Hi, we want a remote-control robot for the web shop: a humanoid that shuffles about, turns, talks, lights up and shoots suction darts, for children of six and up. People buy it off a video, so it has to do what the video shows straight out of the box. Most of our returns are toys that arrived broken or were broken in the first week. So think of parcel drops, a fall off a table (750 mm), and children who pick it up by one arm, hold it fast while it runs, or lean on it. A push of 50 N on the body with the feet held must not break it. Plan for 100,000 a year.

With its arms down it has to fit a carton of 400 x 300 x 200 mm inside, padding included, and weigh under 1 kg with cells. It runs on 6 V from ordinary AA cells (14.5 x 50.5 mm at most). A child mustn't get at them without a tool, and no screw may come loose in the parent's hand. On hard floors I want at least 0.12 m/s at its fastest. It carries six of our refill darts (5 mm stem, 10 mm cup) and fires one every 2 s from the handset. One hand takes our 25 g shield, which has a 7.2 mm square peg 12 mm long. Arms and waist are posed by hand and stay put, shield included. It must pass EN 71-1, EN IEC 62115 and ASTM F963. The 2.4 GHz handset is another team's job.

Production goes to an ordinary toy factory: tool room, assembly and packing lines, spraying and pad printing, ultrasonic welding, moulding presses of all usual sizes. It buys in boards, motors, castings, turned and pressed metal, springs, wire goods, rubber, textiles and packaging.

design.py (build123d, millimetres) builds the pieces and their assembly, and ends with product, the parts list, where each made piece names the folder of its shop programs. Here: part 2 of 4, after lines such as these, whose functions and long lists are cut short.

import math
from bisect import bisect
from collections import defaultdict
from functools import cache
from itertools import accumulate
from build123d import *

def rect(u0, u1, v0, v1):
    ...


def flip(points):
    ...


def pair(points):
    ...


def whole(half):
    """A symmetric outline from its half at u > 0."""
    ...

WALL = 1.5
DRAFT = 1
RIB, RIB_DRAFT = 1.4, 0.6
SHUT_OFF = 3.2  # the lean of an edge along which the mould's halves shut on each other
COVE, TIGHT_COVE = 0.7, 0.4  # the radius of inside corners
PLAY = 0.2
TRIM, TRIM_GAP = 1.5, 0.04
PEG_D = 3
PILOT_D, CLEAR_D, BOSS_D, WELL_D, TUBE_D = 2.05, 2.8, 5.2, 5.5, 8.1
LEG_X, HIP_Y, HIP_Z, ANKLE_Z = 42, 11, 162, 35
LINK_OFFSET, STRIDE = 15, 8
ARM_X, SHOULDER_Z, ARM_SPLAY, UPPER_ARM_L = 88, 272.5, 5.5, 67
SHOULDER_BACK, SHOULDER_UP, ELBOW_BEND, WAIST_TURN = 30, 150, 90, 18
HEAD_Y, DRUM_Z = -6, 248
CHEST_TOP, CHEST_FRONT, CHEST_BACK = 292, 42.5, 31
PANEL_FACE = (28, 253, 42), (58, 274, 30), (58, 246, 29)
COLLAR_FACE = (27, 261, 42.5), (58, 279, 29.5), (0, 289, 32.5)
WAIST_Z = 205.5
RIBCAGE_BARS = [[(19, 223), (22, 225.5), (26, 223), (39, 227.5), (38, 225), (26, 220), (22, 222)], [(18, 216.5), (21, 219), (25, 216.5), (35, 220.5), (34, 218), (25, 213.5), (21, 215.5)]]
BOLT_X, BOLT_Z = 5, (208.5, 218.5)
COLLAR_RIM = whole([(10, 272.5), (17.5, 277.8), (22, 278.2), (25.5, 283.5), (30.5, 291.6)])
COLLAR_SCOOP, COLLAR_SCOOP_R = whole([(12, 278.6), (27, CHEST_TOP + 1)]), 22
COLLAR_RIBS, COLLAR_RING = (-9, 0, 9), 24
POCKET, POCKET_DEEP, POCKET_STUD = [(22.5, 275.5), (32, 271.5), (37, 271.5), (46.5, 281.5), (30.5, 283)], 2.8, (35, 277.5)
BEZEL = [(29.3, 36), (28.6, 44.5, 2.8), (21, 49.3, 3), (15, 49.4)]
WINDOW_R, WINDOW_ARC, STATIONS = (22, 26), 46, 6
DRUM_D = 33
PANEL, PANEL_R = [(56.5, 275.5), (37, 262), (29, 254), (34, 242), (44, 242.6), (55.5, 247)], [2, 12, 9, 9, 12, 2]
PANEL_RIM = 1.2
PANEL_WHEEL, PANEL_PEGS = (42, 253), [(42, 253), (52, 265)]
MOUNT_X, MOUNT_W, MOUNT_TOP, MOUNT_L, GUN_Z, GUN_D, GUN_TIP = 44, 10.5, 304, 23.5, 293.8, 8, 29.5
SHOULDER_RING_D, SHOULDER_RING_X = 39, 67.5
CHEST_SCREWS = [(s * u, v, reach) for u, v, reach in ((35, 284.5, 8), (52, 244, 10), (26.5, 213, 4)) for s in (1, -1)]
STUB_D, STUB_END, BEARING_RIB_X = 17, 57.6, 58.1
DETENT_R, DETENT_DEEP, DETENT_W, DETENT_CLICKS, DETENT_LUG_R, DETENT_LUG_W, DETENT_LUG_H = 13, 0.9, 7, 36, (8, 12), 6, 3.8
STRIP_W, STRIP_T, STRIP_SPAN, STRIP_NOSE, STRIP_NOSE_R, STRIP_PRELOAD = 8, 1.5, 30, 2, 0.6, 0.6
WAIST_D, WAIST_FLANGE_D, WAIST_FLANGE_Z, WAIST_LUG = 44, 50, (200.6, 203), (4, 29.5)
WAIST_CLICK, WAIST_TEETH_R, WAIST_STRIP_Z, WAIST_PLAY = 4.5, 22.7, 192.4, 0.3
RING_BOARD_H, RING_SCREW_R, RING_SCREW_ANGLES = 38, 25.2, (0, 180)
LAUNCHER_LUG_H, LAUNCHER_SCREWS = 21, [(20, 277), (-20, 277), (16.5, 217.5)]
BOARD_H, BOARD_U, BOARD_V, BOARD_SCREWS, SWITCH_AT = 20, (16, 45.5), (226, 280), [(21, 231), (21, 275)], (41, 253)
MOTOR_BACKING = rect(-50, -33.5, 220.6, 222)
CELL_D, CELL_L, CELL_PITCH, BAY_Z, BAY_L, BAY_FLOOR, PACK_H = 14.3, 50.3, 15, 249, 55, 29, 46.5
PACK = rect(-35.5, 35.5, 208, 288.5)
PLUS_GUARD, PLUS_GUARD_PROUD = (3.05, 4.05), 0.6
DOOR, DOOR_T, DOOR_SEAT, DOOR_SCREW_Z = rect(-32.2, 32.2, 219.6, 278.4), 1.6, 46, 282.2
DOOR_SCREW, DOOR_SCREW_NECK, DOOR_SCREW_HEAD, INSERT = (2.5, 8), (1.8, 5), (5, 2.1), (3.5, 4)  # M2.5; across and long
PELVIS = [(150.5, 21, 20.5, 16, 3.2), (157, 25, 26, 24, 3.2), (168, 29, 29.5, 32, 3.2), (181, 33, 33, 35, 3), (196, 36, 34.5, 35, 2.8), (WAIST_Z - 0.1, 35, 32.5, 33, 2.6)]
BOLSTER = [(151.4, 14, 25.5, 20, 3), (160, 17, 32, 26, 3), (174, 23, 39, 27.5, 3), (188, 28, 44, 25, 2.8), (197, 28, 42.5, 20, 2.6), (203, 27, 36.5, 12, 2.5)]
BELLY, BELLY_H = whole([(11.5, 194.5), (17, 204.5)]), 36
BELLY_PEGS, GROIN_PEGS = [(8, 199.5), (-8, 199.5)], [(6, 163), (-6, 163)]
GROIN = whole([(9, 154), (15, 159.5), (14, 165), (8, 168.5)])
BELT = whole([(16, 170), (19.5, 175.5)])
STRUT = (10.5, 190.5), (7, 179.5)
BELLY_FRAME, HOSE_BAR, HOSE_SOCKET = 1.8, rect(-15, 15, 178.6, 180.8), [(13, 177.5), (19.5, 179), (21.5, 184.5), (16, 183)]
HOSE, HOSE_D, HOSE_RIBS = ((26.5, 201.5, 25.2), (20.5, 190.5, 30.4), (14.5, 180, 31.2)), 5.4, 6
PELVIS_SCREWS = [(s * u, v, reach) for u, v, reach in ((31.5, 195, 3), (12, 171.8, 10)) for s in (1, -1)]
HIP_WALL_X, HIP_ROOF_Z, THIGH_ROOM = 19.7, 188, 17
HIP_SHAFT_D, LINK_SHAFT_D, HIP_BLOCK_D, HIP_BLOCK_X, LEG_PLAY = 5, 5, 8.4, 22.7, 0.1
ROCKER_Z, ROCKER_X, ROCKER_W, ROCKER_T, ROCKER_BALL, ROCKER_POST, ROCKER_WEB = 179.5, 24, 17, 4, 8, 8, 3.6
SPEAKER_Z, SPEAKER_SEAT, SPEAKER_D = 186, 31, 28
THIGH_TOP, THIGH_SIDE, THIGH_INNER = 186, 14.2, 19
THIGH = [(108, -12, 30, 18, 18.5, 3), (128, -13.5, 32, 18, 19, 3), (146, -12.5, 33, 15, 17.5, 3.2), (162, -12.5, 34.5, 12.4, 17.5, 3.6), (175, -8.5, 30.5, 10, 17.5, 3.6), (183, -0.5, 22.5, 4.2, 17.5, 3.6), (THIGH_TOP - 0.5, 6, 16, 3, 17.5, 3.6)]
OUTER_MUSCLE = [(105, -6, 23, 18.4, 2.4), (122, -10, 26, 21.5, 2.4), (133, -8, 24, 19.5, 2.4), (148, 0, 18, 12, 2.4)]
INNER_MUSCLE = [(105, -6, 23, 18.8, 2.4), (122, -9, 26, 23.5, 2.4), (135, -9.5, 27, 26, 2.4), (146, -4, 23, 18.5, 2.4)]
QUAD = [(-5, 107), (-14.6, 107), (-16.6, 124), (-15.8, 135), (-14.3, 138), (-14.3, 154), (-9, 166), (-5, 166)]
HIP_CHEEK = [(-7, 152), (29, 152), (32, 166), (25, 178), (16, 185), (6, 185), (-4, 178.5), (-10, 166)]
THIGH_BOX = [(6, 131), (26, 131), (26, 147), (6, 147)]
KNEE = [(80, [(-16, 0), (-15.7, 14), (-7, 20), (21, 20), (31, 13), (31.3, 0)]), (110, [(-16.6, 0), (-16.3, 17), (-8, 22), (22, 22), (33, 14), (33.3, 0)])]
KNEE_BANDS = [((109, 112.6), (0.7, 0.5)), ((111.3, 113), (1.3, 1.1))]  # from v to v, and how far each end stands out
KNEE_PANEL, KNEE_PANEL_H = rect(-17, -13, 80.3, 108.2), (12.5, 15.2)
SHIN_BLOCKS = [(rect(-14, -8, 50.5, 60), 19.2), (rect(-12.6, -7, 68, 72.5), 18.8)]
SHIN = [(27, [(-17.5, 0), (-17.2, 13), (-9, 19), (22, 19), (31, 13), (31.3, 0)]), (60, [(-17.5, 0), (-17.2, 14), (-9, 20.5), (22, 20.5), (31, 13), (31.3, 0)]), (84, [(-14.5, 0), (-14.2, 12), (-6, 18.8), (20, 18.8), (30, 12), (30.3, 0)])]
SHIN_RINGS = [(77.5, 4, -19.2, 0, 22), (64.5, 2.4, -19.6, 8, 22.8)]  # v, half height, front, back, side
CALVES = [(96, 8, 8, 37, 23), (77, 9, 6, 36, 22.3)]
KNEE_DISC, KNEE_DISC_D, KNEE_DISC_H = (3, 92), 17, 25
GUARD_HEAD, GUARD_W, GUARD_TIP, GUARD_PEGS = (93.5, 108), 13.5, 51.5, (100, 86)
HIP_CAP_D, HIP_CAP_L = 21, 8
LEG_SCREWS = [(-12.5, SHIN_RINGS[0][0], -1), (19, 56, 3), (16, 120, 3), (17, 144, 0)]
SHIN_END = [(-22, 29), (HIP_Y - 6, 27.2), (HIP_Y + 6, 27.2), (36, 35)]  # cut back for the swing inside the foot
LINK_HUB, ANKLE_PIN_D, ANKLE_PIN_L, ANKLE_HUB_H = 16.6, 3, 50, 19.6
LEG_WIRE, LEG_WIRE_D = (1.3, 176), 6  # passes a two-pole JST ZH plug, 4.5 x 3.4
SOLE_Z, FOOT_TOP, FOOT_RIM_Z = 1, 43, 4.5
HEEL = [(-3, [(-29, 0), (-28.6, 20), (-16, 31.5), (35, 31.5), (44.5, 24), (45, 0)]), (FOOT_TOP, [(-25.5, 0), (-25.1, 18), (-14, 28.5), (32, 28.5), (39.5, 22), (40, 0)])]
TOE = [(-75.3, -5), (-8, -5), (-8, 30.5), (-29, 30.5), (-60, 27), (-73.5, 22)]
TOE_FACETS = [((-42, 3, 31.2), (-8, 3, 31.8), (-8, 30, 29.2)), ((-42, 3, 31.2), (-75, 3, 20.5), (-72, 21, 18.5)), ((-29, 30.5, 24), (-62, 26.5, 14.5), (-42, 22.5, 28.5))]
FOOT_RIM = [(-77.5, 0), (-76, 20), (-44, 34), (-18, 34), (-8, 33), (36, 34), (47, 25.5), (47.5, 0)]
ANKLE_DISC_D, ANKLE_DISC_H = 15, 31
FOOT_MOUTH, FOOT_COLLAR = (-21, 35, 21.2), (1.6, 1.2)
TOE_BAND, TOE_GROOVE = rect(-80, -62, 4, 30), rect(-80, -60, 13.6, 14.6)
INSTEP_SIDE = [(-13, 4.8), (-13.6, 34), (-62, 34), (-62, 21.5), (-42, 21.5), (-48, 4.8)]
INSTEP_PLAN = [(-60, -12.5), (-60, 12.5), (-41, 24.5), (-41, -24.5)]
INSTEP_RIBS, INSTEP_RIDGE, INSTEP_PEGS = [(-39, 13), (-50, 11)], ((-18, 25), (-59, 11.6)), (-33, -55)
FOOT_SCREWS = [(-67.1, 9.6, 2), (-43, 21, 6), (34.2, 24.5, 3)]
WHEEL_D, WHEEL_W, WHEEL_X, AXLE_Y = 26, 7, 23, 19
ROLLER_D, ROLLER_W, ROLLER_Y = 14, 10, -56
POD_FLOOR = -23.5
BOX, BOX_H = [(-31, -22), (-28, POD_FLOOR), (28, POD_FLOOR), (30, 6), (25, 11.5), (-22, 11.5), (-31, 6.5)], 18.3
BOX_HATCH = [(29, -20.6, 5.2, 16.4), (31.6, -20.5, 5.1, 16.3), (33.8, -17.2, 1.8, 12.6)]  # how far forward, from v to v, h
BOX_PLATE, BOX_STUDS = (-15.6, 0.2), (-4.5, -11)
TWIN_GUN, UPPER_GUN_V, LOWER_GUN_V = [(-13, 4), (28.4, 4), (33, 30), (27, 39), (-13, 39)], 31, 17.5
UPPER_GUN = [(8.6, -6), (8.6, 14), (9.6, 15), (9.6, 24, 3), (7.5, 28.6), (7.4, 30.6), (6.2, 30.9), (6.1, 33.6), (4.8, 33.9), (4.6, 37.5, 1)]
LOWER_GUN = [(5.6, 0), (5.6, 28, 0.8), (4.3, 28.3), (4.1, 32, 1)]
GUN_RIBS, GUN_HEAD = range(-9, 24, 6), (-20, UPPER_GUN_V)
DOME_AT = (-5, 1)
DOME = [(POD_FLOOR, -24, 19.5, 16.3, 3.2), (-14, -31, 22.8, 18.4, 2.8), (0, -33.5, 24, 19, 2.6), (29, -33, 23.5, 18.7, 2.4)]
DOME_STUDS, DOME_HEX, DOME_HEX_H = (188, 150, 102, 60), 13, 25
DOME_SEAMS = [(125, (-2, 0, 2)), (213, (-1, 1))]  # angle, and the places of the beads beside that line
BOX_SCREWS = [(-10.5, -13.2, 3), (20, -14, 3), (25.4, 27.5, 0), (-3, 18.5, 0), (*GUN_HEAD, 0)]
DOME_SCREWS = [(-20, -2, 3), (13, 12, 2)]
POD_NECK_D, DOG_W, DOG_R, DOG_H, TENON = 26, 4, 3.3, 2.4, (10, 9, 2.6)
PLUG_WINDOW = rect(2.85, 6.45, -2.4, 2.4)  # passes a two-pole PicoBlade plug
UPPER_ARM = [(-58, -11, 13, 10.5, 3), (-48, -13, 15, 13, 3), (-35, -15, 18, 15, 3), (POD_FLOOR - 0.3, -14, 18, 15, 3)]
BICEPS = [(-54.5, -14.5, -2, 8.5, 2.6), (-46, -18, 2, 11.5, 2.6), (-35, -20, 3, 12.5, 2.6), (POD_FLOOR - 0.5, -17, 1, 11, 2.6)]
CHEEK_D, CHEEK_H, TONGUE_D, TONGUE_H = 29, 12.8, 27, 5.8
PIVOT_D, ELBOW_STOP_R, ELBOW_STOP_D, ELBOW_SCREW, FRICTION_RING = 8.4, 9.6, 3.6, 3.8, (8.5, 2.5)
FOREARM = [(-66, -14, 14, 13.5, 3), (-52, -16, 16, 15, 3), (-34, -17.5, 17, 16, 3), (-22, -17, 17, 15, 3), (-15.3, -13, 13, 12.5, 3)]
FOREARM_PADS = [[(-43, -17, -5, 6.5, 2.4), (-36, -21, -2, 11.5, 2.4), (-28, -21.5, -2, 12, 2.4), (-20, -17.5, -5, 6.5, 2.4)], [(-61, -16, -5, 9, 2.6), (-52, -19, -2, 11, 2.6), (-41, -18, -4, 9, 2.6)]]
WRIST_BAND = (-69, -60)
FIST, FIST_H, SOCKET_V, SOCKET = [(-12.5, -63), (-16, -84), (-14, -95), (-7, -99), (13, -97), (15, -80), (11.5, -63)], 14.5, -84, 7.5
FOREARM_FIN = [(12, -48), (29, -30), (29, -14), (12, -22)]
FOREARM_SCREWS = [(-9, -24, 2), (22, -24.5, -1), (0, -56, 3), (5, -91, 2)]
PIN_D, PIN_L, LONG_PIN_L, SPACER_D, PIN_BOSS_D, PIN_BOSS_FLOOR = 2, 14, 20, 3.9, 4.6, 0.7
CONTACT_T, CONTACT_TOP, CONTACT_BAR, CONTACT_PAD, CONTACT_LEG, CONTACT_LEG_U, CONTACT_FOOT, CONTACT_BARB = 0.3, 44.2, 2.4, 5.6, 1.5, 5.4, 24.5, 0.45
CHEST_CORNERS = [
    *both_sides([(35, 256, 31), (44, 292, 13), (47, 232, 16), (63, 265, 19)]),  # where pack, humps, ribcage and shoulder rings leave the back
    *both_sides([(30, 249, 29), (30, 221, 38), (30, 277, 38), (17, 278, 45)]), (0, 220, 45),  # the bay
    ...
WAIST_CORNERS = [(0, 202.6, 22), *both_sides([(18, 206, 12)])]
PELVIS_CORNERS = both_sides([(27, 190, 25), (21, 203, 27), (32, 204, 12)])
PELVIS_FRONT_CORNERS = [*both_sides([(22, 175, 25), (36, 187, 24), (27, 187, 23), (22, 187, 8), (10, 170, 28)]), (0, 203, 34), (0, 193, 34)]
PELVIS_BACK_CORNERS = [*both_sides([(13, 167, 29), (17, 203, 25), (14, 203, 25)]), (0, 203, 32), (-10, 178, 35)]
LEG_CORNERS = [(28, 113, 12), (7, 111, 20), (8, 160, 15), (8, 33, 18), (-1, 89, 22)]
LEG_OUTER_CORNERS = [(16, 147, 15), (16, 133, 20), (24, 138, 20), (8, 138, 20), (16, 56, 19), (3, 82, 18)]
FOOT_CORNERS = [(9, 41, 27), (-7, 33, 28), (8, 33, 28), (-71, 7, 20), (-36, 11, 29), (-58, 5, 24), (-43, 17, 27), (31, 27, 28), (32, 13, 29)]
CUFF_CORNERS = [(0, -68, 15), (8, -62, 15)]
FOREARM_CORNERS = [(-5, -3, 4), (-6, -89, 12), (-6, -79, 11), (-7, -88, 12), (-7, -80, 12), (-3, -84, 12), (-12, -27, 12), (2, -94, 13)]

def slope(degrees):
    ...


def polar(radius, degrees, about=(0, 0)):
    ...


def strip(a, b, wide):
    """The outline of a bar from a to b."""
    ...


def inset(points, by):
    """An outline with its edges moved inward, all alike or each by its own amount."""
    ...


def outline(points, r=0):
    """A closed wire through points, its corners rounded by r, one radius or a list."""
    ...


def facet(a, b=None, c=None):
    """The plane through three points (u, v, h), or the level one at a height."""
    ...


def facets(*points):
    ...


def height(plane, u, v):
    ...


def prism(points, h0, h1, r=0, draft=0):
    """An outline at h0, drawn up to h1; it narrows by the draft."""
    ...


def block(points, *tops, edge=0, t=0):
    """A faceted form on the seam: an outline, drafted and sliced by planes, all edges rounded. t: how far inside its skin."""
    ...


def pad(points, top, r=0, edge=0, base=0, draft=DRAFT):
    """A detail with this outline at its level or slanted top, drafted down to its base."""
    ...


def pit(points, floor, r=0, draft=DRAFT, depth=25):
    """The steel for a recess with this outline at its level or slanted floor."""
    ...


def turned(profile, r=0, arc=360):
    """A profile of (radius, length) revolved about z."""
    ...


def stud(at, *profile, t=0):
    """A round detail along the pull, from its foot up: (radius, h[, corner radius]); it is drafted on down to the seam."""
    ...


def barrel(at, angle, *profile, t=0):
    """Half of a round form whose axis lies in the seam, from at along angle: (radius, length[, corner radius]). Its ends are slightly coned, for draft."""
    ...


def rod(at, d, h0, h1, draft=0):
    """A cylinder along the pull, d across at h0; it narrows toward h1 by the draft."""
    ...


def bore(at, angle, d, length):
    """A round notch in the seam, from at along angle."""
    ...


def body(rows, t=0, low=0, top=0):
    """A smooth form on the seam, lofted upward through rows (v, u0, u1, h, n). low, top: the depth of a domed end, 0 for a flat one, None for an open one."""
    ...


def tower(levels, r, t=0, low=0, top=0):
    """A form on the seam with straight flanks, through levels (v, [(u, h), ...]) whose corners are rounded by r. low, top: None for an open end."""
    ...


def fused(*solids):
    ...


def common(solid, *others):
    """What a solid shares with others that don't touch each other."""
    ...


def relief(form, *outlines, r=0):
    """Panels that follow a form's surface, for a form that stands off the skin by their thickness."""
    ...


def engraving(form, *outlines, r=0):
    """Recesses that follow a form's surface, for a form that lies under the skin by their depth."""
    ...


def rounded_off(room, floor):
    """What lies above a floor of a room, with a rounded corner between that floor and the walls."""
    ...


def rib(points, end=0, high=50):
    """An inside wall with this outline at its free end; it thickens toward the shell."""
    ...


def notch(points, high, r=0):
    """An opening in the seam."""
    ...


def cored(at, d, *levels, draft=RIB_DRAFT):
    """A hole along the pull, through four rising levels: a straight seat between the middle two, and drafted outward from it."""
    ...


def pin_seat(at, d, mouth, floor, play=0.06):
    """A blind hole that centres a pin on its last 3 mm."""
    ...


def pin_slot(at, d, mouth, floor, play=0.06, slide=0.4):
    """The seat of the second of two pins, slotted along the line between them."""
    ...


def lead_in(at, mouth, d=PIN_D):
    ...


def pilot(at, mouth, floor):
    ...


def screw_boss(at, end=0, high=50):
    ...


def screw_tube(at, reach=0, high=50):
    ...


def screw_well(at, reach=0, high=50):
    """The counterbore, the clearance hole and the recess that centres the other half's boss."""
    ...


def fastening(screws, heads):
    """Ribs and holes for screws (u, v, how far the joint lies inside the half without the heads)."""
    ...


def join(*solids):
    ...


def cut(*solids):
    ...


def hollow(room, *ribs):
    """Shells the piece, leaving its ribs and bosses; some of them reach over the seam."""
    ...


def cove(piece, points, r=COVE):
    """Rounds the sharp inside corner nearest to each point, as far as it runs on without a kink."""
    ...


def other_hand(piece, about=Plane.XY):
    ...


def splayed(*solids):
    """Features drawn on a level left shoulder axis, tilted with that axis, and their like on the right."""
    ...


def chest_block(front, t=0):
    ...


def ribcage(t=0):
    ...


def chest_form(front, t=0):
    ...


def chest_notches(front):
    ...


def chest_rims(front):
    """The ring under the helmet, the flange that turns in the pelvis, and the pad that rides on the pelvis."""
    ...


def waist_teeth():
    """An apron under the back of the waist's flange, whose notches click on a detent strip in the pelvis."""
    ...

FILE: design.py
def shoulder_ribs():
    x = BEARING_RIB_X
    return splayed(rib([(x, 253), (x + 3.2, 253), (x + 3.2, 268), (x + RIB, 268), (x + RIB, 297), (x, 297)]))


def window_outline(k, by=0):
    """One of the six windows round the drum, made larger by some amount."""
    inner, outer = WINDOW_R[0] - by, WINDOW_R[1] + by
    half = WINDOW_ARC / 2 + math.degrees(by / outer)
    at = lambda r, a: Vector(*polar(r, 90 + k * 360 / STATIONS + a, (0, DRUM_Z)))
    return Wire([Edge.make_three_point_arc(*[at(outer, a) for a in (-half, 0, half)]), Edge.make_line(at(outer, half), at(inner, half)), Edge.make_three_point_arc(*[at(inner, a) for a in (half, 0, -half)]), Edge.make_line(at(inner, -half), at(outer, -half))])


def windows(h0, h1, by=0):
    return [Solid.make_loft([window_outline(k, by + (BEZEL[2][1] - h) * slope(DRAFT)).moved(Pos(0, 0, h)) for h in (h0, h1)], ruled=True) for k in range(STATIONS)]


def ring_screws():
    return [polar(RING_SCREW_R, a, (0, DRUM_Z)) for a in RING_SCREW_ANGLES]


def panel_rims():
    """A bead round each red panel, open toward the shoulder."""
    outer = prism(inset(PANEL, [-PLAY - PANEL_RIM] * 5 + [0]), 20, 46, [0, *[r + PLAY + PANEL_RIM for r in PANEL_R[1:5]], 0])
    inner = prism(inset(PANEL, [-PLAY] * 5 + [-3]), 19, 47, [0, *[r + PLAY for r in PANEL_R[1:5]], 0])
    bead = outer.cut(inner).solid()
    return common(chest_block(True, -1.1), bead, bead.mirror(Plane.YZ))


def make_chest_front():
    upper = facets(*COLLAR_FACE)
    with BuildPart() as chest:
        join(chest_form(True), *chest_rims(True)[1:], pad(rect(-WAIST_LUG[0], WAIST_LUG[0], WAIST_FLANGE_Z[0] - 0.2, WAIST_FLANGE_Z[1] - 0.6), WAIST_LUG[1], draft=RIB_DRAFT))
        join(*relief(chest_block(True, -1.7), COLLAR_RIM, r=1.2), *panel_rims())
        join(*[stud((s * MOUNT_X, GUN_Z + 3.7), (1.9, MOUNT_L - 2, 1.6)) for s in (1, -1)])
        cut(*engraving(chest_block(True, 0.5), COLLAR_SCOOP, r=[COLLAR_SCOOP_R, 1.2, 1.2, COLLAR_SCOOP_R]))
        join(chest_rims(True)[0])
        join(*relief(chest_block(True, -1.3), *[rect(u - 1.5, u + 1.5, 280.6, 287.5) for u in COLLAR_RIBS], r=1.5))
        join(*relief(ribcage(-1.4), *[o for bar in RIBCAGE_BARS for o in pair(bar)]))
        join(*[pad(rect(s * BOLT_X - w, s * BOLT_X + w, BOLT_Z[0] + up, BOLT_Z[1] - down), h, 2, 1.6, 30) for s in (1, -1) for w, up, down, h in ((3, 0, 3.5, 38), (2.3, 5, 0, 38.6))])
        top = height(upper[0], *POCKET_STUD)
        join(*[stud((s * POCKET_STUD[0], POCKET_STUD[1]), (4.6, top - 1, 0.6), (3.4, top - 0.8), (3.3, top + 2.6, 2.9)) for s in (1, -1)])
        bosses = [screw_boss(p, RING_BOARD_H) for p in ring_screws()] + [screw_boss(p, LAUNCHER_LUG_H) for p in LAUNCHER_SCREWS]
        room = chest_form(True, WALL).fuse(*[rod((s * POCKET_STUD[0], POCKET_STUD[1]), 3.4, 20, top + 0.4, DRAFT) for s in (1, -1)], *[rod((s * MOUNT_X, GUN_Z), 4.6, -1, GUN_TIP - 4.2, RIB_DRAFT) for s in (1, -1)])
        hollow(room, *fastening(CHEST_SCREWS, False)[0], *shoulder_ribs(), *bosses)
        cut(rod((0, DRUM_Z), DRUM_D + 0.8, 45, 55), *windows(41, 55), *chest_notches(True), *[rod((s * u, v), PEG_D, 24, 45) for u, v in PANEL_PEGS for s in (1, -1)])
    return chest.part


def strip_seat_h(teeth_r=DETENT_R):
    """Where the strip's back lies: its nose is drawn into the notch by its preload."""
    return teeth_r - DETENT_DEEP + STRIP_NOSE - STRIP_PRELOAD + STRIP_T


def cell_places():
    return [(k - 1.5) * CELL_PITCH for k in range(4)]


def plus_guards():
    """Two ribs beside each plus pad pass a cell's 5.5 mm nub, and keep the flat end of a reversed cell off the pad."""
    tip, top = BAY_L / 2 - CONTACT_T - PLUS_GUARD_PROUD, CONTACT_TOP - CONTACT_BAR - 0.3
    ribs = [rect(*sorted(u + s * w for w in PLUS_GUARD), *sorted(BAY_Z + (-1) ** k * v for v in (tip, BAY_L / 2 + 0.8))) for k, u in enumerate(cell_places()) for s in (1, -1)]
    return [pad(o, top, base=BAY_FLOOR - 0.5, draft=RIB_DRAFT) for o in ribs]


def insert_h():
    """The insert is set from inside, against a shoulder that leaves room for the loosened screw's thread."""
    return DOOR_SEAT + DOOR_T - DOOR_SCREW_NECK[1] + 0.1 - INSERT[1]


def make_chest_back():
    tubes, wells = fastening(CHEST_SCREWS, True)
    low, high = BAY_Z - BAY_L / 2, BAY_Z + BAY_L / 2
    inner, mid, lock = STUB_END - STRIP_W + 0.2, STUB_END + 0.2, (0, DOOR_SCREW_Z)
    with BuildPart() as chest:
        join(chest_form(False), *chest_rims(False), waist_teeth())
        join(*[pad(rect(u - 0.5, u + 0.5, low + 4, high - 4), BAY_FLOOR + 3, base=BAY_FLOOR - 1, draft=3) for u in (-CELL_PITCH, 0, CELL_PITCH)], *plus_guards())
        seats = splayed(*[rib(rect(inner - 2, mid + 1, *sorted(SHOULDER_Z + s * (STRIP_SPAN / 2 + k) for k in (0, RIB))), strip_seat_h() - 3).cut(notch(rect(inner - 0.4, mid + 2, 250, 295), strip_seat_h())) for s in (1, -1)])
        stops = splayed(rib(rect(inner - 2.6, inner - 0.6, SHOULDER_Z - 12, SHOULDER_Z + 12), DETENT_LUG_W / 2 + 0.05))
        boss = [rod(lock, 2 * INSERT[0], insert_h(), 50, -RIB_DRAFT), rib(rect(-1.8, 1.8, high + 0.5, PACK[2][1]), insert_h() + 0.3)]
        u, v, _ = CHEST_SCREWS[-2]
        tubes += [rib(o, BAY_FLOOR / 2) for o in pair(rect(u - TUBE_D / 2 + 0.5, u + TUBE_D / 2 - 0.5, WAIST_Z + 1, v))]  # fills the wedge between the lowest tubes and the floor
        hollow(chest_form(False, WALL), *tubes, *shoulder_ribs(), *seats, *stops, rib(MOTOR_BACKING, 5), *boss, *[screw_boss(p, BOARD_H) for p in BOARD_SCREWS])
        cove(chest, CHEST_CORNERS)
        cove(chest, WAIST_CORNERS, TIGHT_COVE)
        cut(door_outline(), *[prism(o, PACK_H - WALL - 0.5, DOOR_SEAT + 0.1) for o in door_tabs()], *contact_slots())
        cut(rod(lock, INSERT[0] - 0.06, insert_h() - 1, insert_h() + INSERT[1]), rod(lock, CLEAR_D, insert_h(), PACK_H, RIB_DRAFT))
        cut(*wells, *chest_notches(False), prism(rect(SWITCH_AT[0] - 2, SWITCH_AT[0] + 2, SWITCH_AT[1] - 4.5, SWITCH_AT[1] + 4.5), 27, 34, 0.5))
    return other_hand(chest.part)


def panel_face(by=0):
    return facet(*PANEL_FACE).offset(by)


def make_left_chest_panel():
    with BuildPart() as panel:
        join(prism(PANEL, 20, 45, PANEL_R).split(panel_face(TRIM), Keep.BOTTOM))
        join(*[pad(strip(a, b, 1), panel_face(TRIM + 0.5), base=20) for a, b in (((44, 262), (54.5, 271)), ((48.5, 258), (54.5, 263)), ((50, 252), (54.3, 254)))])
        join(rod(PANEL_WHEEL, 13.6, 20, 50).split(panel_face(TRIM + 1), Keep.BOTTOM))
        cut(rod(PANEL_WHEEL, 11.4, 20, 50).cut(rod(PANEL_WHEEL, 6, 19, 51), *[rod(polar(4.6, 45 * k, PANEL_WHEEL), 1.5, 19, 51) for k in range(8)]).split(panel_face(TRIM + 0.3), Keep.TOP))
        split(bisect_by=panel_face(TRIM_GAP), keep=Keep.TOP)
        join(*[rod(p, PEG_D - 0.1, height(panel_face(), *p) - 4, 50).split(panel_face(0.6), Keep.BOTTOM) for p in PANEL_PEGS])
    return panel.part


def make_right_chest_panel():
    return other_hand(make_left_chest_panel(), Plane.YZ)


def mount_form(t=0):
    """Two lobes, side by side, that arch over the little gun."""
    rows = [(CHEST_TOP - 5, 0.8, MOUNT_W, MOUNT_L, 4), (CHEST_TOP + 3, 0.8, MOUNT_W, MOUNT_L - 1.5, 4), (CHEST_TOP + 9, 0.6, MOUNT_W - 1.2, MOUNT_L - 8, 4), (MOUNT_TOP, 1, MOUNT_W - 2.5, 5, 3.5)]
    middle = body([(v - 0.4 - 0.6 * t, 1.1 - w, w - 1.1, h - 1.2, 5) for v, _, w, h, _ in rows], t, low=None)
    if t:
        return middle
    lobe = body(rows)
    return fused(middle, lobe, lobe.mirror(Plane.YZ))


def mount_slot():
    return notch(whole([(GUN_D / 2 + 0.5, CHEST_TOP - 10), (GUN_D / 2 + 0.5, GUN_Z + 2.4), (1, GUN_Z + 6.4)]), GUN_TIP, 1)


def make_collar_mount():
    with BuildPart() as mount:
        join(mount_form())
        cut(mount_form(1.3))
        cut(chest_block(True, -TRIM_GAP).moved(Pos(-MOUNT_X, 0)))
        cut(mount_slot())
    return mount.part


# ---------------------------------------------------------------- pelvis


@cache
def pelvis_body(front, t=0):
    return body([(v, -w, w, ahead if front else behind, n) for v, w, ahead, behind, n in PELVIS], t)


def belly_seat():
    return BELLY_H - TRIM + 1.2


def pelvis_form(front, t=0):
    bolster = [body(BOLSTER, t)]
    if t == WALL:  # the room inside is parted by the roofs over the hips
        roof = Plane((0, HIP_ROOF_Z + RIB - 0.03, 0), z_dir=(0, 1, -slope(RIB_DRAFT)))
        bolster = [bolster[0].split(roof.offset(-1), Keep.BOTTOM), rounded_off(bolster[0], roof)]
    parts = [pelvis_body(front, t), *bolster, *[b.mirror(Plane.YZ) for b in bolster]]
    if front:
        return fused(*parts, block(inset(BELLY, -0.6), belly_seat(), edge=0, t=t))
    return fused(*parts, stud((0, SPEAKER_Z), (SPEAKER_D / 2 + 2.3, 36.5, 2.2), t=t))


def hip_seat(centre):
    """A slot whose round end grips a hub of the hip block, line to line, when the pelvis is screwed shut."""
    r = HIP_BLOCK_D / 2 - HIP_WALL_X * slope(RIB_DRAFT)
    mouth = r + (centre + 1) * slope(RIB_DRAFT)
    points = [(HIP_WALL_X - 3, HIP_Z + v, h) for v, h in ((-mouth, -1), (-r, centre), (0, centre + r), (r, centre), (mouth, -1))]
    edges = [Edge.make_line(*points[:2]), Edge.make_three_point_arc(*points[1:4]), Edge.make_line(*points[3:]), Edge.make_line(points[4], points[0])]
    return Solid.extrude(Face(Wire(edges)), (7, 0, 0))


def pelvis_notches(front):
    hips = [notch(o, THIGH_ROOM if front else 45, 1.5 * COVE) for o in pair(rect(HIP_WALL_X + RIB + 0.1, 60, 140, HIP_ROOF_Z))]
    seat = hip_seat(LINK_OFFSET - HIP_Y if front else HIP_Y)
    channels = [notch(o, 3 if front else HIP_Y + 7) for o in pair(rect(17, 24, ROCKER_Z - 6.5, ROCKER_Z + ROCKER_T / 2 + 0.6))]
    return [*hips, seat, seat.mirror(Plane.YZ), *channels, bore((0, WAIST_Z - 3.5), 90, WAIST_D + 2 * WAIST_PLAY, 6)]


def hip_walls():
    x, z = HIP_WALL_X, HIP_ROOF_Z
    return [rib(o) for o in pair([(x, 145), (x + RIB + 0.6, 145), (x + RIB + 0.6, z - 0.5), (50, z - 0.5), (50, z + RIB), (x, z + RIB)])]


def waist_collar():
    """Thickens the top round the waist's bore, down to the chest's flange."""
    return rib(rect(-WAIST_FLANGE_D / 2 - 1, WAIST_FLANGE_D / 2 + 1, WAIST_FLANGE_Z[1] + 0.1, WAIST_Z + 2))

def hose(a, b):
    """A length of the belly's ribbed ornament, with a knob at its end a."""
    a, b, r = Vector(a), Vector(b), HOSE_D / 2
    long = (b - a).length
    step = (long - 2.4) / HOSE_RIBS
    ribs = [p for k in range(HOSE_RIBS) for p in ((r - 0.7, 3 + k * step), (r, 3 + (k + 0.5) * step))]
    profile = [(0, -2), (r - 0.5, -1.2), (r + 0.3, 0.6), (r, 2.2), *ribs, (r - 0.9, long + 0.6), (0, long + 0.6)]
    return turned(profile).moved(Location(Plane(a, (b - a).cross(Vector(0, 0, 1)).cross(b - a) * -1, b - a)))


def make_pelvis_front():
    stop = WAIST_LUG[1] * math.sin(math.radians(WAIST_TURN)) + WAIST_LUG[0] * math.cos(math.radians(WAIST_TURN))
    with BuildPart() as pelvis:
        join(pelvis_form(True))
        frame = pad(inset(BELLY, [-BELLY_FRAME, -0.2, -BELLY_FRAME, -BELLY_FRAME]), belly_seat() + 0.9, 1.5, base=29)
        join(frame.cut(pit(inset(BELLY, [0, -2, 0, 0]), belly_seat(), 1.5)))
        join(*relief(pelvis_body(True, -1.9), BELT, r=2), *relief(pelvis_body(True, -1.5), HOSE_BAR, r=1))
        join(*relief(pelvis_body(True, -2.2), *pair(strip(*STRUT, 3.4)), *pair(HOSE_SOCKET), r=1.2))
        join(*[stud((s * u, v), (2.6, h, 1.6)) for (u, v), h in zip(STRUT, (37, 35.6)) for s in (1, -1)])
        for end in (0, 2):
            join(*[hose(line[end], line[1]) for line in (HOSE, flip(HOSE))])
        stops = [rib(o, 25.5) for o in pair(rect(stop, stop + 2.6, WAIST_FLANGE_Z[0] - 0.2, 207))]
        hollow(pelvis_form(True, WALL), *fastening(PELVIS_SCREWS, False)[0], *hip_walls(), waist_collar(), *stops)
        cove(pelvis, PELVIS_CORNERS + PELVIS_FRONT_CORNERS)
        cut(*pelvis_notches(True), *[rod(p, PEG_D, 20, 45) for p in BELLY_PEGS + GROIN_PEGS])
    return pelvis.part


def make_pelvis_back():
    tubes, wells = fastening(PELVIS_SCREWS, True)
    at = (0, SPEAKER_Z)
    with BuildPart() as pelvis:
        join(pelvis_form(False))
        seat = rod(at, SPEAKER_D + 2.6, SPEAKER_SEAT - 1.5, 40, -DRAFT).cut(rod(at, SPEAKER_D + 0.2, SPEAKER_SEAT, 20, -DRAFT), rod(at, SPEAKER_D - 2.4, 20, 41, DRAFT))
        back, slot = strip_seat_h(WAIST_TEETH_R), rect(-20, 20, WAIST_STRIP_Z - PLAY - 0.25, WAIST_STRIP_Z + STRIP_W + PLAY + 0.25)
        forks = [rib(o, back - 3).cut(notch(slot, back)) for o in pair(rect(STRIP_SPAN / 2, STRIP_SPAN / 2 + RIB, WAIST_STRIP_Z - 2, WAIST_Z))]
        hollow(pelvis_form(False, WALL), *tubes, *hip_walls(), waist_collar(), seat, *forks)
        cove(pelvis, PELVIS_CORNERS + PELVIS_BACK_CORNERS)
        cut(*wells, *pelvis_notches(False), *[prism(rect(-w, w, SPEAKER_Z + v - 1, SPEAKER_Z + v + 1), 33, 40, 0.9) for v, w in ((-8, 7), (-4, 10), (0, 11), (4, 10), (8, 7))])
    return other_hand(pelvis.part)


def make_belly_plate():
    seat = belly_seat()
    with BuildPart() as plate:
        join(pad(inset(BELLY, 0.3), seat + TRIM, 1.5, 0.6, seat), *[rod(p, PEG_D - 0.1, seat - 4, seat + 0.5) for p in BELLY_PEGS])
    return plate.part


def make_groin_plate():
    with BuildPart() as plate:
        join(*common(pelvis_body(True, -TRIM), prism(GROIN, 10, 40, 3)))
        cut(pelvis_body(True, -TRIM_GAP))
        join(*common(pelvis_body(True, -0.7), *[rod(p, PEG_D - 0.1, 23, 40) for p in GROIN_PEGS]))
    return plate.part


# ---------------------------------------------------------------- leg


def band(v, half, front, back, side, t=0):
    """A rounded ring round the leg."""
    rounding = ((-1, 2.6), (-0.6, 0.7), (0, 0), (0.6, 0.7), (1, 2.6)) if t < 0.3 * half else ((-1, 0.9), (0, 0.4), (1, 0.9))
    return body([(v + half * f, front + k, back - k, side - k, 4) for f, k in rounding], t)


def hip_cheek(t=0):
    return block(HIP_CHEEK, THIGH_INNER, edge=1.5, t=t)


def leg_form(outer, t=0):
    thigh = body([(v, a, b, out if outer else inner, n) for v, a, b, out, inner, n in THIGH[: -1 if t else None]], t)
    parts = [thigh, body(OUTER_MUSCLE if outer else INNER_MUSCLE, t), tower([KNEE[0], (KNEE[1][0] + 2.5 * (t > 0), KNEE[1][1])], 3, t), tower(SHIN, 4, t, low=None), *[band(*c, t) for c in (*CALVES, SHIN_RINGS[0])]]
    parts += [pad(inset(QUAD, t), 8.5 - t, edge=max(1.9 - t, 0.4), base=-(t > 0))]
    if outer:
        parts += [block(THIGH_BOX, 22, facet((0, 147, 18), (9, 147, 18), (0, 144, 22)), edge=1.2 * (not t), t=t), stud((HIP_Y, HIP_Z), (HIP_CAP_D / 2 + 1.5, THIGH_SIDE, 1), t=t)]
    else:
        parts += [hip_cheek(t)]
    return fused(*parts)


def link_slot(v, pin_d):
    """The arc in which a pin of the link runs; its ends stop the stride."""
    centre, d = (HIP_Y, v), pin_d + 0.1
    ends = [polar(LINK_OFFSET, 180 + a, centre) for a in (-STRIDE, STRIDE)]
    return prism(rect(HIP_Y - LINK_OFFSET - d / 2 - 0.15, HIP_Y - LINK_OFFSET + d / 2 + 0.3, ends[1][1] - d / 2, ends[0][1] + d / 2), 10, 30, 1.5)


def shin_end():
    return prism([*SHIN_END, (SHIN_END[-1][0], 20), (SHIN_END[0][0], 20)], -2, 30, 0, -SHUT_OFF)


def guard_holes():
    return [bore((-20, v), 0, PEG_D + 1, 8) for v in GUARD_PEGS]


@cache
def leg_half(outer):
    tubes, wells = fastening(LEG_SCREWS, not outer)
    hip, ankle, side = (HIP_Y, HIP_Z), (HIP_Y, ANKLE_Z), THIGH_SIDE if outer else THIGH_INNER
    with BuildPart() as leg:
        join(leg_form(outer))
        join(*[tower([(v, inset(KNEE[1][1], [-k] * 5 + [0])) for v, k in zip(*ends)], 3) for ends in KNEE_BANDS], band(*SHIN_RINGS[1]))
        low, high = [(0, v, h) for (_, v), h in zip(KNEE_PANEL[1:3], KNEE_PANEL_H)]
        join(pad(KNEE_PANEL, facet(low, (9, *low[1:]), high), draft=RIB_DRAFT), *[pad(o, h, edge=0.5, base=10) for o, h in SHIN_BLOCKS], stud(KNEE_DISC, (KNEE_DISC_D / 2 + 2.2, KNEE_DISC_H - 3.1, 0.4)))
        join(stud(KNEE_DISC, (KNEE_DISC_D / 2, KNEE_DISC_H - 2.2, 0.5), (KNEE_DISC_D / 2 - 2.5, KNEE_DISC_H - 0.6, 3), (0, KNEE_DISC_H)), stud(ankle, (4, ANKLE_HUB_H + 0.3)), pad(rect(-18.6, -12, 46, 58), 12, edge=0.6))
        hubs = [rod(hip, HIP_SHAFT_D + 3.4, 4, 30, -RIB_DRAFT), rod(ankle, ANKLE_PIN_D + 3.4, 11, 30, -RIB_DRAFT)]
        socket = rect(HIP_Y - ROCKER_BALL / 2 - 0.05, HIP_Y + ROCKER_BALL / 2 + 0.05, ROCKER_Z - 3, ROCKER_Z + 3)
        hubs += [rib(inset(socket, [0, -1.2, 0, -1.2]), THIGH_INNER - 2.9)] * (not outer)
        (u, v, _), ring_front = LEG_SCREWS[0], SHIN_RINGS[0][2]
        hubs += [rib(rect(ring_front, u - 0.6, v - 4, v - 1.7) if outer else rect(ring_front, u - 2, v - 3.7, v + 2.5))]  # ties the shin's boss to the wall
        tubes[0] = tubes[0].rotate(Axis((u, v, 0), (0, 0, 1)), 200 * outer)
        hollow(leg_form(outer, WALL).fuse(rod(KNEE_DISC, KNEE_DISC_D - 6, 10, KNEE_DISC_H - 2.6, DRAFT)), *tubes, *hubs)
        cove(leg, LEG_CORNERS + LEG_OUTER_CORNERS * outer)
        cut(*wells, shin_end(), *guard_holes(), cored(hip, HIP_SHAFT_D + LEG_PLAY, 0, side - 3, side + 1, 30), cored(ankle, ANKLE_PIN_D + LEG_PLAY, 0, ANKLE_HUB_H - 2.6, ANKLE_HUB_H + 1, 30), link_slot(ANKLE_Z, ANKLE_PIN_D))
        if not outer:
            cut(link_slot(HIP_Z, LINK_SHAFT_D), prism(inset(socket, [-0.05, 0, -0.05, 0]), 14, 30, 0.6), rod(LEG_WIRE, LEG_WIRE_D, 14, 30))
    return leg.part


def make_left_leg_outer():
    return leg_half(True)


def make_left_leg_inner():
    return other_hand(leg_half(False))


def make_right_leg_outer():
    return other_hand(leg_half(True))


def make_right_leg_inner():
    return leg_half(False)


def guard_form(t=0):
    """Built on the shin's front: u across, h forward."""
    low, high = GUARD_HEAD
    head = [(low + up, -GUARD_W + less, GUARD_W - less, h, 2.8) for up, less, h in ((0, 3, 4.6), (3, 0.4, 6.2), (7, 0, 6.5), (11.5, 0.8, 5.4), (high - low, 4, 3.2))]
    tail = [(GUARD_TIP, -5.5, 5.5, 7.2, 2.6), (66, -7, 7, 8, 2.6), (80, -8.6, 8.6, 7.6, 2.6), (90, -10, 10, 6, 2.6), (100, -9.4, 9.4, 5, 2.6)]
    if t:
        return body([*tail[:4], (low + 1, -9.8, 9.8, 5.6, 2.6), (low + 5.5, -12.4, 12.4, 6.2, 2.8), *head[3:]], t, low=8)
    return fused(body(head), body(tail, low=8))


GUARD_SEAT = Plane((0, KNEE_PANEL[0][0] - 0.25, 0), (1, 0, 0), (0, -1, 0))


def shin_front():
    """What the knee guard's rim is cut to fit."""
    grown = [prism(rect(-20, 20, v - half - 0.15, v + half + 0.15), -1, -front + GUARD_SEAT.origin.Y + 0.1) for v, half, front, _, _ in SHIN_RINGS]
    return fused(*grown, prism(rect(-21, 21, 40, 74), -2, 2.1))


def make_knee_guard():
    with BuildPart() as guard:
        join(guard_form())
        hollow(guard_form(TRIM), *[rod((0, v), PEG_D + 0.8, -5, 12, -RIB_DRAFT) for v in GUARD_PEGS])
        cut(shin_front())
    return guard.part


def make_hip_cap():
    r = HIP_CAP_D / 2
    with BuildPart() as cap:
        join(stud((0, 0), (r, HIP_CAP_L - 3, 1), (r - 3, HIP_CAP_L - 0.6, 3), (0, HIP_CAP_L)), *[stud(polar(r - 1.2, 45 + 90 * k), (1.5, HIP_CAP_L + 1, 1.2)) for k in range(4)])
        hollow(stud((0, 0), (r, HIP_CAP_L - 3, 1), (r - 3, HIP_CAP_L - 0.6, 3), (0, HIP_CAP_L), t=WALL), rod((0, 0), HIP_SHAFT_D + 3.6, 0, 10, -RIB_DRAFT))
        cut(rod((0, 0), HIP_SHAFT_D - 0.06, 0, HIP_CAP_L - 2), rod((0, 0), HIP_SHAFT_D + 0.6, 0, 0.4, 45))
    return cap.part


# ---------------------------------------------------------------- foot


@cache
def toe_block(t=0):
    return block(TOE, *[facet(*f) for f in TOE_FACETS], edge=3.4, t=t)


def sole(t):
    return Plane((0, SOLE_Z + t, 0), z_dir=(0, 1, -slope(RIB_DRAFT)))


def on_sole(solid, t=0):
    return solid.split(sole(t), Keep.TOP)


def foot_form(t=0):
    return fused(tower(HEEL, 9, t), toe_block(t))


def foot_mouth(low, high, by):
    front, back, wide = FOOT_MOUTH
    half = [(front, 0), (front + 0.3, wide - 6), (front + 10, wide), (back - 10, wide), (back - 0.3, wide - 6), (back, 0)]
    return tower([(FOOT_TOP + v, inset(half, [-by] * 5 + [0])) for v in (low, high)], 4 + by)


def foot_notches():
    mouth = foot_mouth(-4, 2, 0.01)
    wheels = notch(rect(AXLE_Y - 10, AXLE_Y + 10, -1, 5), WHEEL_X + WHEEL_W / 2 + 1)
    return [mouth, wheels, notch(rect(ROLLER_Y - 6.6, ROLLER_Y + 6.6, -1, 4), ROLLER_W / 2 + 1), *[bore((u, 23), 90, PEG_D + 1, 9) for u in INSTEP_PEGS]]


@cache
def foot_skin():
    with BuildPart() as foot:
        join(on_sole(fused(foot_form(), tower([(-1, FOOT_RIM), (FOOT_RIM_Z, inset(FOOT_RIM, [0.7] * 7 + [0]))], 7))))
        join(stud((HIP_Y + 2, ANKLE_Z - 1), (ANKLE_DISC_D / 2, ANKLE_DISC_H, 0.6)), pad(strip((-9, 25), (0, 40.5), 2), ANKLE_DISC_H, edge=0.5, base=20))
        join(foot_mouth(-1, FOOT_COLLAR[1], FOOT_COLLAR[0]), *common(toe_block(-0.5), prism(TOE_BAND, -1, 7)))
        cut(*prism(TOE_GROOVE, 10, 30, 0, -RIB_DRAFT).cut(toe_block(0.4)).solids())
    return foot.part


@cache
def foot_room():
    return fused(*[rounded_off(room, sole(WALL - 0.3)) for room in (tower(HEEL, 9, WALL), toe_block(WALL))])


@cache
def foot_half(outer):
    tubes, wells = fastening(FOOT_SCREWS, not outer)
    ankle, link, roller = (HIP_Y, ANKLE_Z), (HIP_Y - LINK_OFFSET, ANKLE_Z), (ROLLER_Y, ROLLER_D / 2)
    with BuildPart() as foot:
        join(foot_skin())
        hubs = [rod(p, ANKLE_PIN_D + 3.4, ANKLE_HUB_H + 0.6, 40, -RIB_DRAFT) for p in (ankle, link)] + [rod(roller, 4, ROLLER_W / 2 + 0.3, 40, -RIB_DRAFT)]
        hollow(foot_room(), *tubes, *hubs, *gearbox_posts(outer))
        cove(foot, FOOT_CORNERS)
        wells += [rod((u, v), BOSS_D + 0.5, -reach - 2, -reach) for u, v, reach in FOOT_SCREWS[:2] if not outer]  # the pins locate the halves, so the toe's bosses have more room
        floor = ANKLE_PIN_L / 2 + 0.3
        seats = [pin_seat(ankle, ANKLE_PIN_D, 10, floor), pin_slot(link, ANKLE_PIN_D, 10, floor)] if outer else [pin_seat(p, ANKLE_PIN_D, 10, floor, -0.05) for p in (ankle, link)]
        cut(*wells, *foot_notches(), *seats, *[lead_in(p, ANKLE_HUB_H + 0.6, ANKLE_PIN_D) for p in (ankle, link)], pin_seat(roller, PIN_D, 0, LONG_PIN_L / 2 + 0.3))
    return foot.part


def make_left_foot_outer():
    return foot_half(True)


def make_left_foot_inner():
    return other_hand(foot_half(False))


def make_right_foot_outer():
    return other_hand(foot_half(True))


def make_right_foot_inner():
    return foot_half(False)


def whole_toe(t):
    half = toe_block(t)
    return half.fuse(half.mirror(Plane.XY))


def instep_top(u):
    (u0, v0), (u1, v1) = TOE[3:5]
    return v0 + (u - u0) * (v1 - v0) / (u1 - u0)


def make_instep_trim():
    upright = Location(Plane((0, 0, 0), (1, 0, 0), (0, 1, 0)))
    with BuildPart() as trim:
        join(*common(whole_toe(-TRIM), prism(INSTEP_SIDE, -40, 40)))
        cut(*[prism([(u, s * w) for u, w in (INSTEP_PLAN[1], INSTEP_PLAN[2], (-41, 40), (-70, 40), (-70, 0), (-60, 0))], 21, 40).moved(upright) for s in (1, -1)])
        join(*[pad(rect(u - 1.8, u + 1.8, -w, w), instep_top(u) + TRIM + 0.8, 1.7, 0.6, instep_top(u) + 0.5).moved(upright) for u, w in INSTEP_RIBS])
        join(*common(whole_toe(-TRIM - 0.7), *[prism(strip(*[(u, s * w) for u, w in INSTEP_RIDGE], 1.6), 22, 40).moved(upright) for s in (1, -1)]))
        heel = tower(HEEL, 9, -0.1)
        cut(whole_toe(-TRIM_GAP), heel, heel.mirror(Plane.XY))
        join(*[rod((u, 0), PEG_D + 0.8, instep_top(u) - 4, instep_top(u) + 0.7, -DRAFT).moved(upright) for u in INSTEP_PEGS])
    return trim.part


# ---------------------------------------------------------------- shoulder pods


def stub_h():
    return ARM_X - STUB_END


def pod_neck(t):
    neck = ARM_X - SHOULDER_RING_X - 0.3
    return [stud((0, 0), (POD_NECK_D / 2, neck, 0.8), t=t), rod((0, 0), STUB_D + 0.3 - 2 * t, 10, stub_h() - t, 0.7)]


def dog_slots():
    """The two slots across the stub's end for the detent wheel's dogs, and the window for the lead."""
    slots = [prism(o, stub_h() - DOG_H - 0.2, stub_h() + 1) for o in pair(rect(DOG_R - 0.1, STUB_D, -DOG_W / 2 - 0.05, DOG_W / 2 + 0.05))]
    return [s.rotate(Axis.Z, -SHOULDER_BACK) for s in (*slots, prism(PLUG_WINDOW, stub_h() - 3, stub_h() + 1, 0.5).rotate(Axis.Z, -90))]


def pod_notches():
    wide, high, _ = TENON
    return [notch(rect(-wide - 0.15, wide + 0.15, POD_FLOOR - 3, POD_FLOOR + 4), high + 0.1)]


def pod_inside(outer, screws):
    tubes, wells = fastening(screws, not outer)
    if not outer:
        tubes.append(rod((0, 0), BOSS_D, stub_h() - 8, stub_h(), -RIB_DRAFT))
        wells += [pilot((0, 0), stub_h() + 1, stub_h() - 9), *dog_slots()]
    return tubes, wells + pod_notches()


def box_form(outer, t=0):
    parts = [block(BOX, BOX_H, edge=3, t=t), block(TWIN_GUN, 8.2, facet((0, 39, 4), (9, 39, 4), (0, 33, 8.2)), edge=2, t=t)]
    parts += [barrel((0, UPPER_GUN_V), 180, *(UPPER_GUN if not t else [(8.6, -6), (8.6, 22), (4.4, 36.5)]), t=t), barrel((0, LOWER_GUN_V), 180, *(LOWER_GUN if not t else [(5.6, 0), (5.6, 22), (3.9, 31.5)]), t=t)]
    parts += [tower([(far, [(low, 0), (low + 0.2, h), (high - 0.2, h), (high, 0)]) for far, low, high, h in BOX_HATCH], 3.5, t, low=None).rotate(Axis.Z, 90)]
    parts += [block([(-16, -16), (16, -16), (16, 5), (-16, 5)], 22, *[facet((s * 16, 0, 18), (s * 16, 9, 18), (s * 11, 0, 22)) for s in (1, -1)], edge=1.2, t=t)] if outer else pod_neck(t)
    return fused(*parts)


def box_half(outer):
    ribs, holes = pod_inside(outer, BOX_SCREWS)
    front = -BOX_HATCH[-1][0]
    with BuildPart() as box:
        join(box_form(outer))
        join(pad(rect(-26, 0, 9, 13.2), 12.5, edge=0.8))
        join(pad(rect(front - 1, front + 2, *BOX_PLATE), 6, edge=0.6), pad(rect(front - 0.7, front + 2, BOX_PLATE[0] + 4, BOX_PLATE[1] - 4), 11.2, edge=0.5), pad(rect(front - 0.2, front + 2, BOX_PLATE[0] + 1.2, BOX_PLATE[1] - 1.2), 9.4, edge=0.4))
        join(*[barrel((front, v), 180, (2.9, -1), (2.9, 1.8), (1.9, 2), (1.7, 2.8, 0.5)) for v in BOX_STUDS])
        join(*[block(rect(u - 2.2, u + 2.2, 29.5, 39.8), 9, facet((0, 39.8, 4.4), (9, 39.8, 4.4), (0, 33.3, 9)), edge=0.7) for u in GUN_RIBS])
        join(*[pad(rect(2, 21, v, v + 1.4), 9, base=5) for v in (16, 20, 24)], stud(GUN_HEAD, (4.1, 10.6, 0.8)), stud((-3, 26), (1.6, 9.1, 0.5)))
        hollow(box_form(outer, WALL), *ribs)
        cut(*holes)
    return box.part


def make_shoulder_box_outer():
    return other_hand(box_half(True))


def make_shoulder_box_inner():
    return box_half(False)


@cache
def dome_body(outer, t=0):
    return body([(v, a, b, h + 1.5 * outer, n) for v, a, b, h, n in DOME], t, top=26)


def dome_form(outer, t=0):
    parts = [dome_body(outer, t), *[barrel(DOME_AT, a, (6.8, 18), (6.6, 31, 1), t=t) for a in DOME_STUDS]]
    if outer:
        hexagon = lambda r, h: outline([(*polar(r - 1.25 * t, 30 + 60 * k, DOME_AT), h) for k in range(6)], 1)
        parts.append(Solid.make_loft([hexagon(DOME_HEX + 7.5, 10), hexagon(DOME_HEX, DOME_HEX_H - t)], ruled=True).cut(prism([polar(DOME_HEX - 2.6 + t, 30 + 60 * k, DOME_AT) for k in range(6)], DOME_HEX_H - 1.5 - t, 40, 1)))
    return fused(*parts, *([] if outer else pod_neck(t)))


def dome_half(outer):
    ribs, holes = pod_inside(outer, DOME_SCREWS)
    with BuildPart() as dome:
        join(dome_form(outer))
        join(*[barrel(DOME_AT, a, (5.3, 28), (5.2, 32.2), (4.2, 32.4), (4.1, 34.6, 0.7)) for a in DOME_STUDS])
        seams = [strip(*[polar(r, a, polar(aside, a + 90, DOME_AT)) for r in (15, 40)], 0.6) for a, beads in DOME_SEAMS for aside in beads]
        join(*relief(dome_body(outer, -0.7), *seams))
        if outer:
            for proud, high in ((0.3, 12), (0.6, 9.5)):
                join(*common(dome_body(outer, -proud), prism(rect(-50, 50, POD_FLOOR + 0.5 + proud, 50), -1, high, 0, DRAFT)))
        hollow(dome_form(outer, WALL), *ribs)
        cut(*holes)
    return dome.part


def make_shoulder_dome_outer():
    return dome_half(True)


def make_shoulder_dome_inner():
    return other_hand(dome_half(False))


# ---------------------------------------------------------------- upper arm


ELBOW = (0, -UPPER_ARM_L)


def upper_arm_form(t=0):
    wide, high, _ = TENON
    tenon = tower([(v, whole([(wide, 0), (wide - 0.2, high)])) for v in (POD_FLOOR - 6, POD_FLOOR + 5)], 2, t, top=None)
    return fused(body(UPPER_ARM, t), body(BICEPS, t), tenon, stud(ELBOW, (CHEEK_D / 2 - 0.3, CHEEK_H - 1.6, 2), (CHEEK_D / 2 - 5, CHEEK_H), t=t))


def upper_arm_notches():
    sweep = [(-20, -UPPER_ARM_L + 9.9), (20, -UPPER_ARM_L + 9.2), (20, -UPPER_ARM_L - 20), (-20, -UPPER_ARM_L - 20)]
    return [notch(sweep, TONGUE_H + PLAY)]


def elbow_stop():
    """A peg that runs in the tongue's arc, braced by a rib up to the tongue's face."""
    u, v = polar(ELBOW_STOP_R, -90, ELBOW)
    return [rod((u, v), ELBOW_STOP_D, TONGUE_H - 2, CHEEK_H - 1.2, -RIB_DRAFT), rib(rect(u - 6, u + 6, v - 0.8, v + 0.8), TONGUE_H + PLAY, CHEEK_H - 1.2)]


@cache
def upper_arm_half(outer):
    wide, high, lip = TENON
    face = TONGUE_H + PLAY
    with BuildPart() as arm:
        join(upper_arm_form(), pad(rect(-wide - lip, wide + lip, POD_FLOOR + WALL + 0.75, POD_FLOOR + 4.5), high + lip, draft=RIB_DRAFT))
        top = facet((0, -47, 14.7), (9, -47, 14.7), (0, -25, 16.7))
        join(*[pad(strip((8, -47), (11, -25.5), 7), top, 2.6, 1.6)] if outer else [pad(strip((u, -47), (u + 2, -34), 2.2), top.offset(0.4), 1, 0.8) for u in (4.5, 9)])
        join(pad(rect(2, 12, -53, -47.6), 13.9, 2.4, 1.8), pad(rect(-14.6, -6, -55, -52), 9.5, 1.2, 1))
        join(stud(ELBOW, (8, CHEEK_H + 0.7, 0.5)))
        hollow(upper_arm_form(WALL))
        cut(*upper_arm_notches(), rod(ELBOW, TONGUE_D + 1.3, -1, face, DRAFT))
        join(*elbow_stop())
        if outer:
            land = rod(ELBOW, 12.6, TONGUE_H + 0.05, CHEEK_H - 1, -RIB_DRAFT).cut(rod(ELBOW, 10, 0, CHEEK_H, RIB_DRAFT))
            join(land, screw_boss(ELBOW, ELBOW_SCREW, CHEEK_H - 1))
        else:
            join(screw_tube(ELBOW, ELBOW_SCREW, CHEEK_H - 1), rod(ELBOW, 13, TONGUE_H + 0.8 * FRICTION_RING[1], CHEEK_H - 1, -RIB_DRAFT))
            cut(screw_well(ELBOW, ELBOW_SCREW))
    return arm.part


def make_left_upper_arm_outer():
    return upper_arm_half(True)


def make_left_upper_arm_inner():
    return other_hand(upper_arm_half(False))


def make_right_upper_arm_outer():
    return other_hand(upper_arm_half(True))


def make_right_upper_arm_inner():
    return upper_arm_half(False)


# ---------------------------------------------------------------- forearms


def tongue(t):
    return [stud((0, 0), (TONGUE_D / 2 - 0.15, TONGUE_H, 0.6), t=t), block([(-9.5, -22), (11, -22), (11, -5), (-9.5, -5)], TONGUE_H - 0.1, t=t)]

def tongue_holes():
    """The pivot's bore, and the arc whose ends stop the elbow."""
    d = ELBOW_STOP_D + 0.1
    arc = turned(rect(ELBOW_STOP_R - d / 2 - 0.05, ELBOW_STOP_R + d / 2 + 0.05, TONGUE_H - 2.6, 10), 0, ELBOW_BEND).rotate(Axis.Z, -90)
    return [cored((0, 0), PIVOT_D + PLAY, -1, TONGUE_H - 2.6, 9, 10), arc, *[rod(polar(ELBOW_STOP_R, a - 90), d, TONGUE_H - 2.6, 10) for a in (0, ELBOW_BEND)]]


def tongue_hub():
    return rod((0, 0), PIVOT_D + 3, 0, 10, -RIB_DRAFT)


def socket(t=0):
    """Takes the shield's square peg."""
    return notch(rect(-20, -3 + t, SOCKET_V - SOCKET / 2 - t, SOCKET_V + SOCKET / 2 + t), SOCKET / 2 + t)


def forearm_form(outer, t=0):
    low, high = WRIST_BAND
    cuff = tower([(v, [(-17, 0), (-16.8, 9), (-11, 16.5), (11, 16.5), (16.8, 9), (17, 0)]) for v in (low, high)], 2, t)
    fist = block(FIST, facet((0, -66, FIST_H - 3), (9, -66, FIST_H - 3), (0, -97, FIST_H + 0.5)), edge=3.5, t=t)
    parts = [body(FOREARM, t), *[body(p, t) for p in FOREARM_PADS], cuff, fist, *tongue(t), block(FOREARM_FIN, 7.4, edge=1.5, t=t)]
    if outer:
        parts.append(block(rect(-9, 9, -59, -34), 19, facet((0, -34, 14.5), (9, -34, 14.5), (0, -43, 19)), edge=1.2, t=t))
    return fused(*parts)


def forearm_half(outer):
    tubes, wells = fastening(FOREARM_SCREWS, not outer)
    with BuildPart() as arm:
        join(forearm_form(outer))
        join(*[pad(rect(u, u + 5, v, -84.5), FIST_H + 1.4, 2, 1.2, 8) for u, v in ((-12.5, -95.5), (-6.7, -97)) if not outer], pad([(-16.6, -90.5), (-10, -90.5), (-10, -74), (-15.4, -74)], 8 if outer else 11.5, edge=0.8))
        join(pad(rect(-17.9, -14, WRIST_BAND[0] + 0.3, WRIST_BAND[1] - 0.3), 6.5, edge=0.4), pad(rect(-17.4, -11, -92, -88.8), 7 if outer else FIST_H + 2.2, edge=1.3))
        join(*common(body(FOREARM_PADS[0], -0.6), prism(rect(-30, -12, -31.7, -30.1), -1, 20, 0, DRAFT)))
        hollow(forearm_form(outer, WALL), *tubes, tongue_hub(), prism(rect(-20, -3 + WALL, SOCKET_V - SOCKET / 2 - WALL, SOCKET_V + SOCKET / 2 + WALL), 0, 30, 0, -RIB_DRAFT).cut(prism(rect(-21, -3, SOCKET_V - SOCKET / 2, SOCKET_V + SOCKET / 2), -1, 31, 0, RIB_DRAFT)))
        cut(*wells, *tongue_holes(), socket())
        cove(arm, FOREARM_CORNERS)
        cove(arm, CUFF_CORNERS, TIGHT_COVE)
    return arm.part


def make_forearm_outer():
    return other_hand(forearm_half(True))


def make_forearm_inner():
    return forearm_half(False)
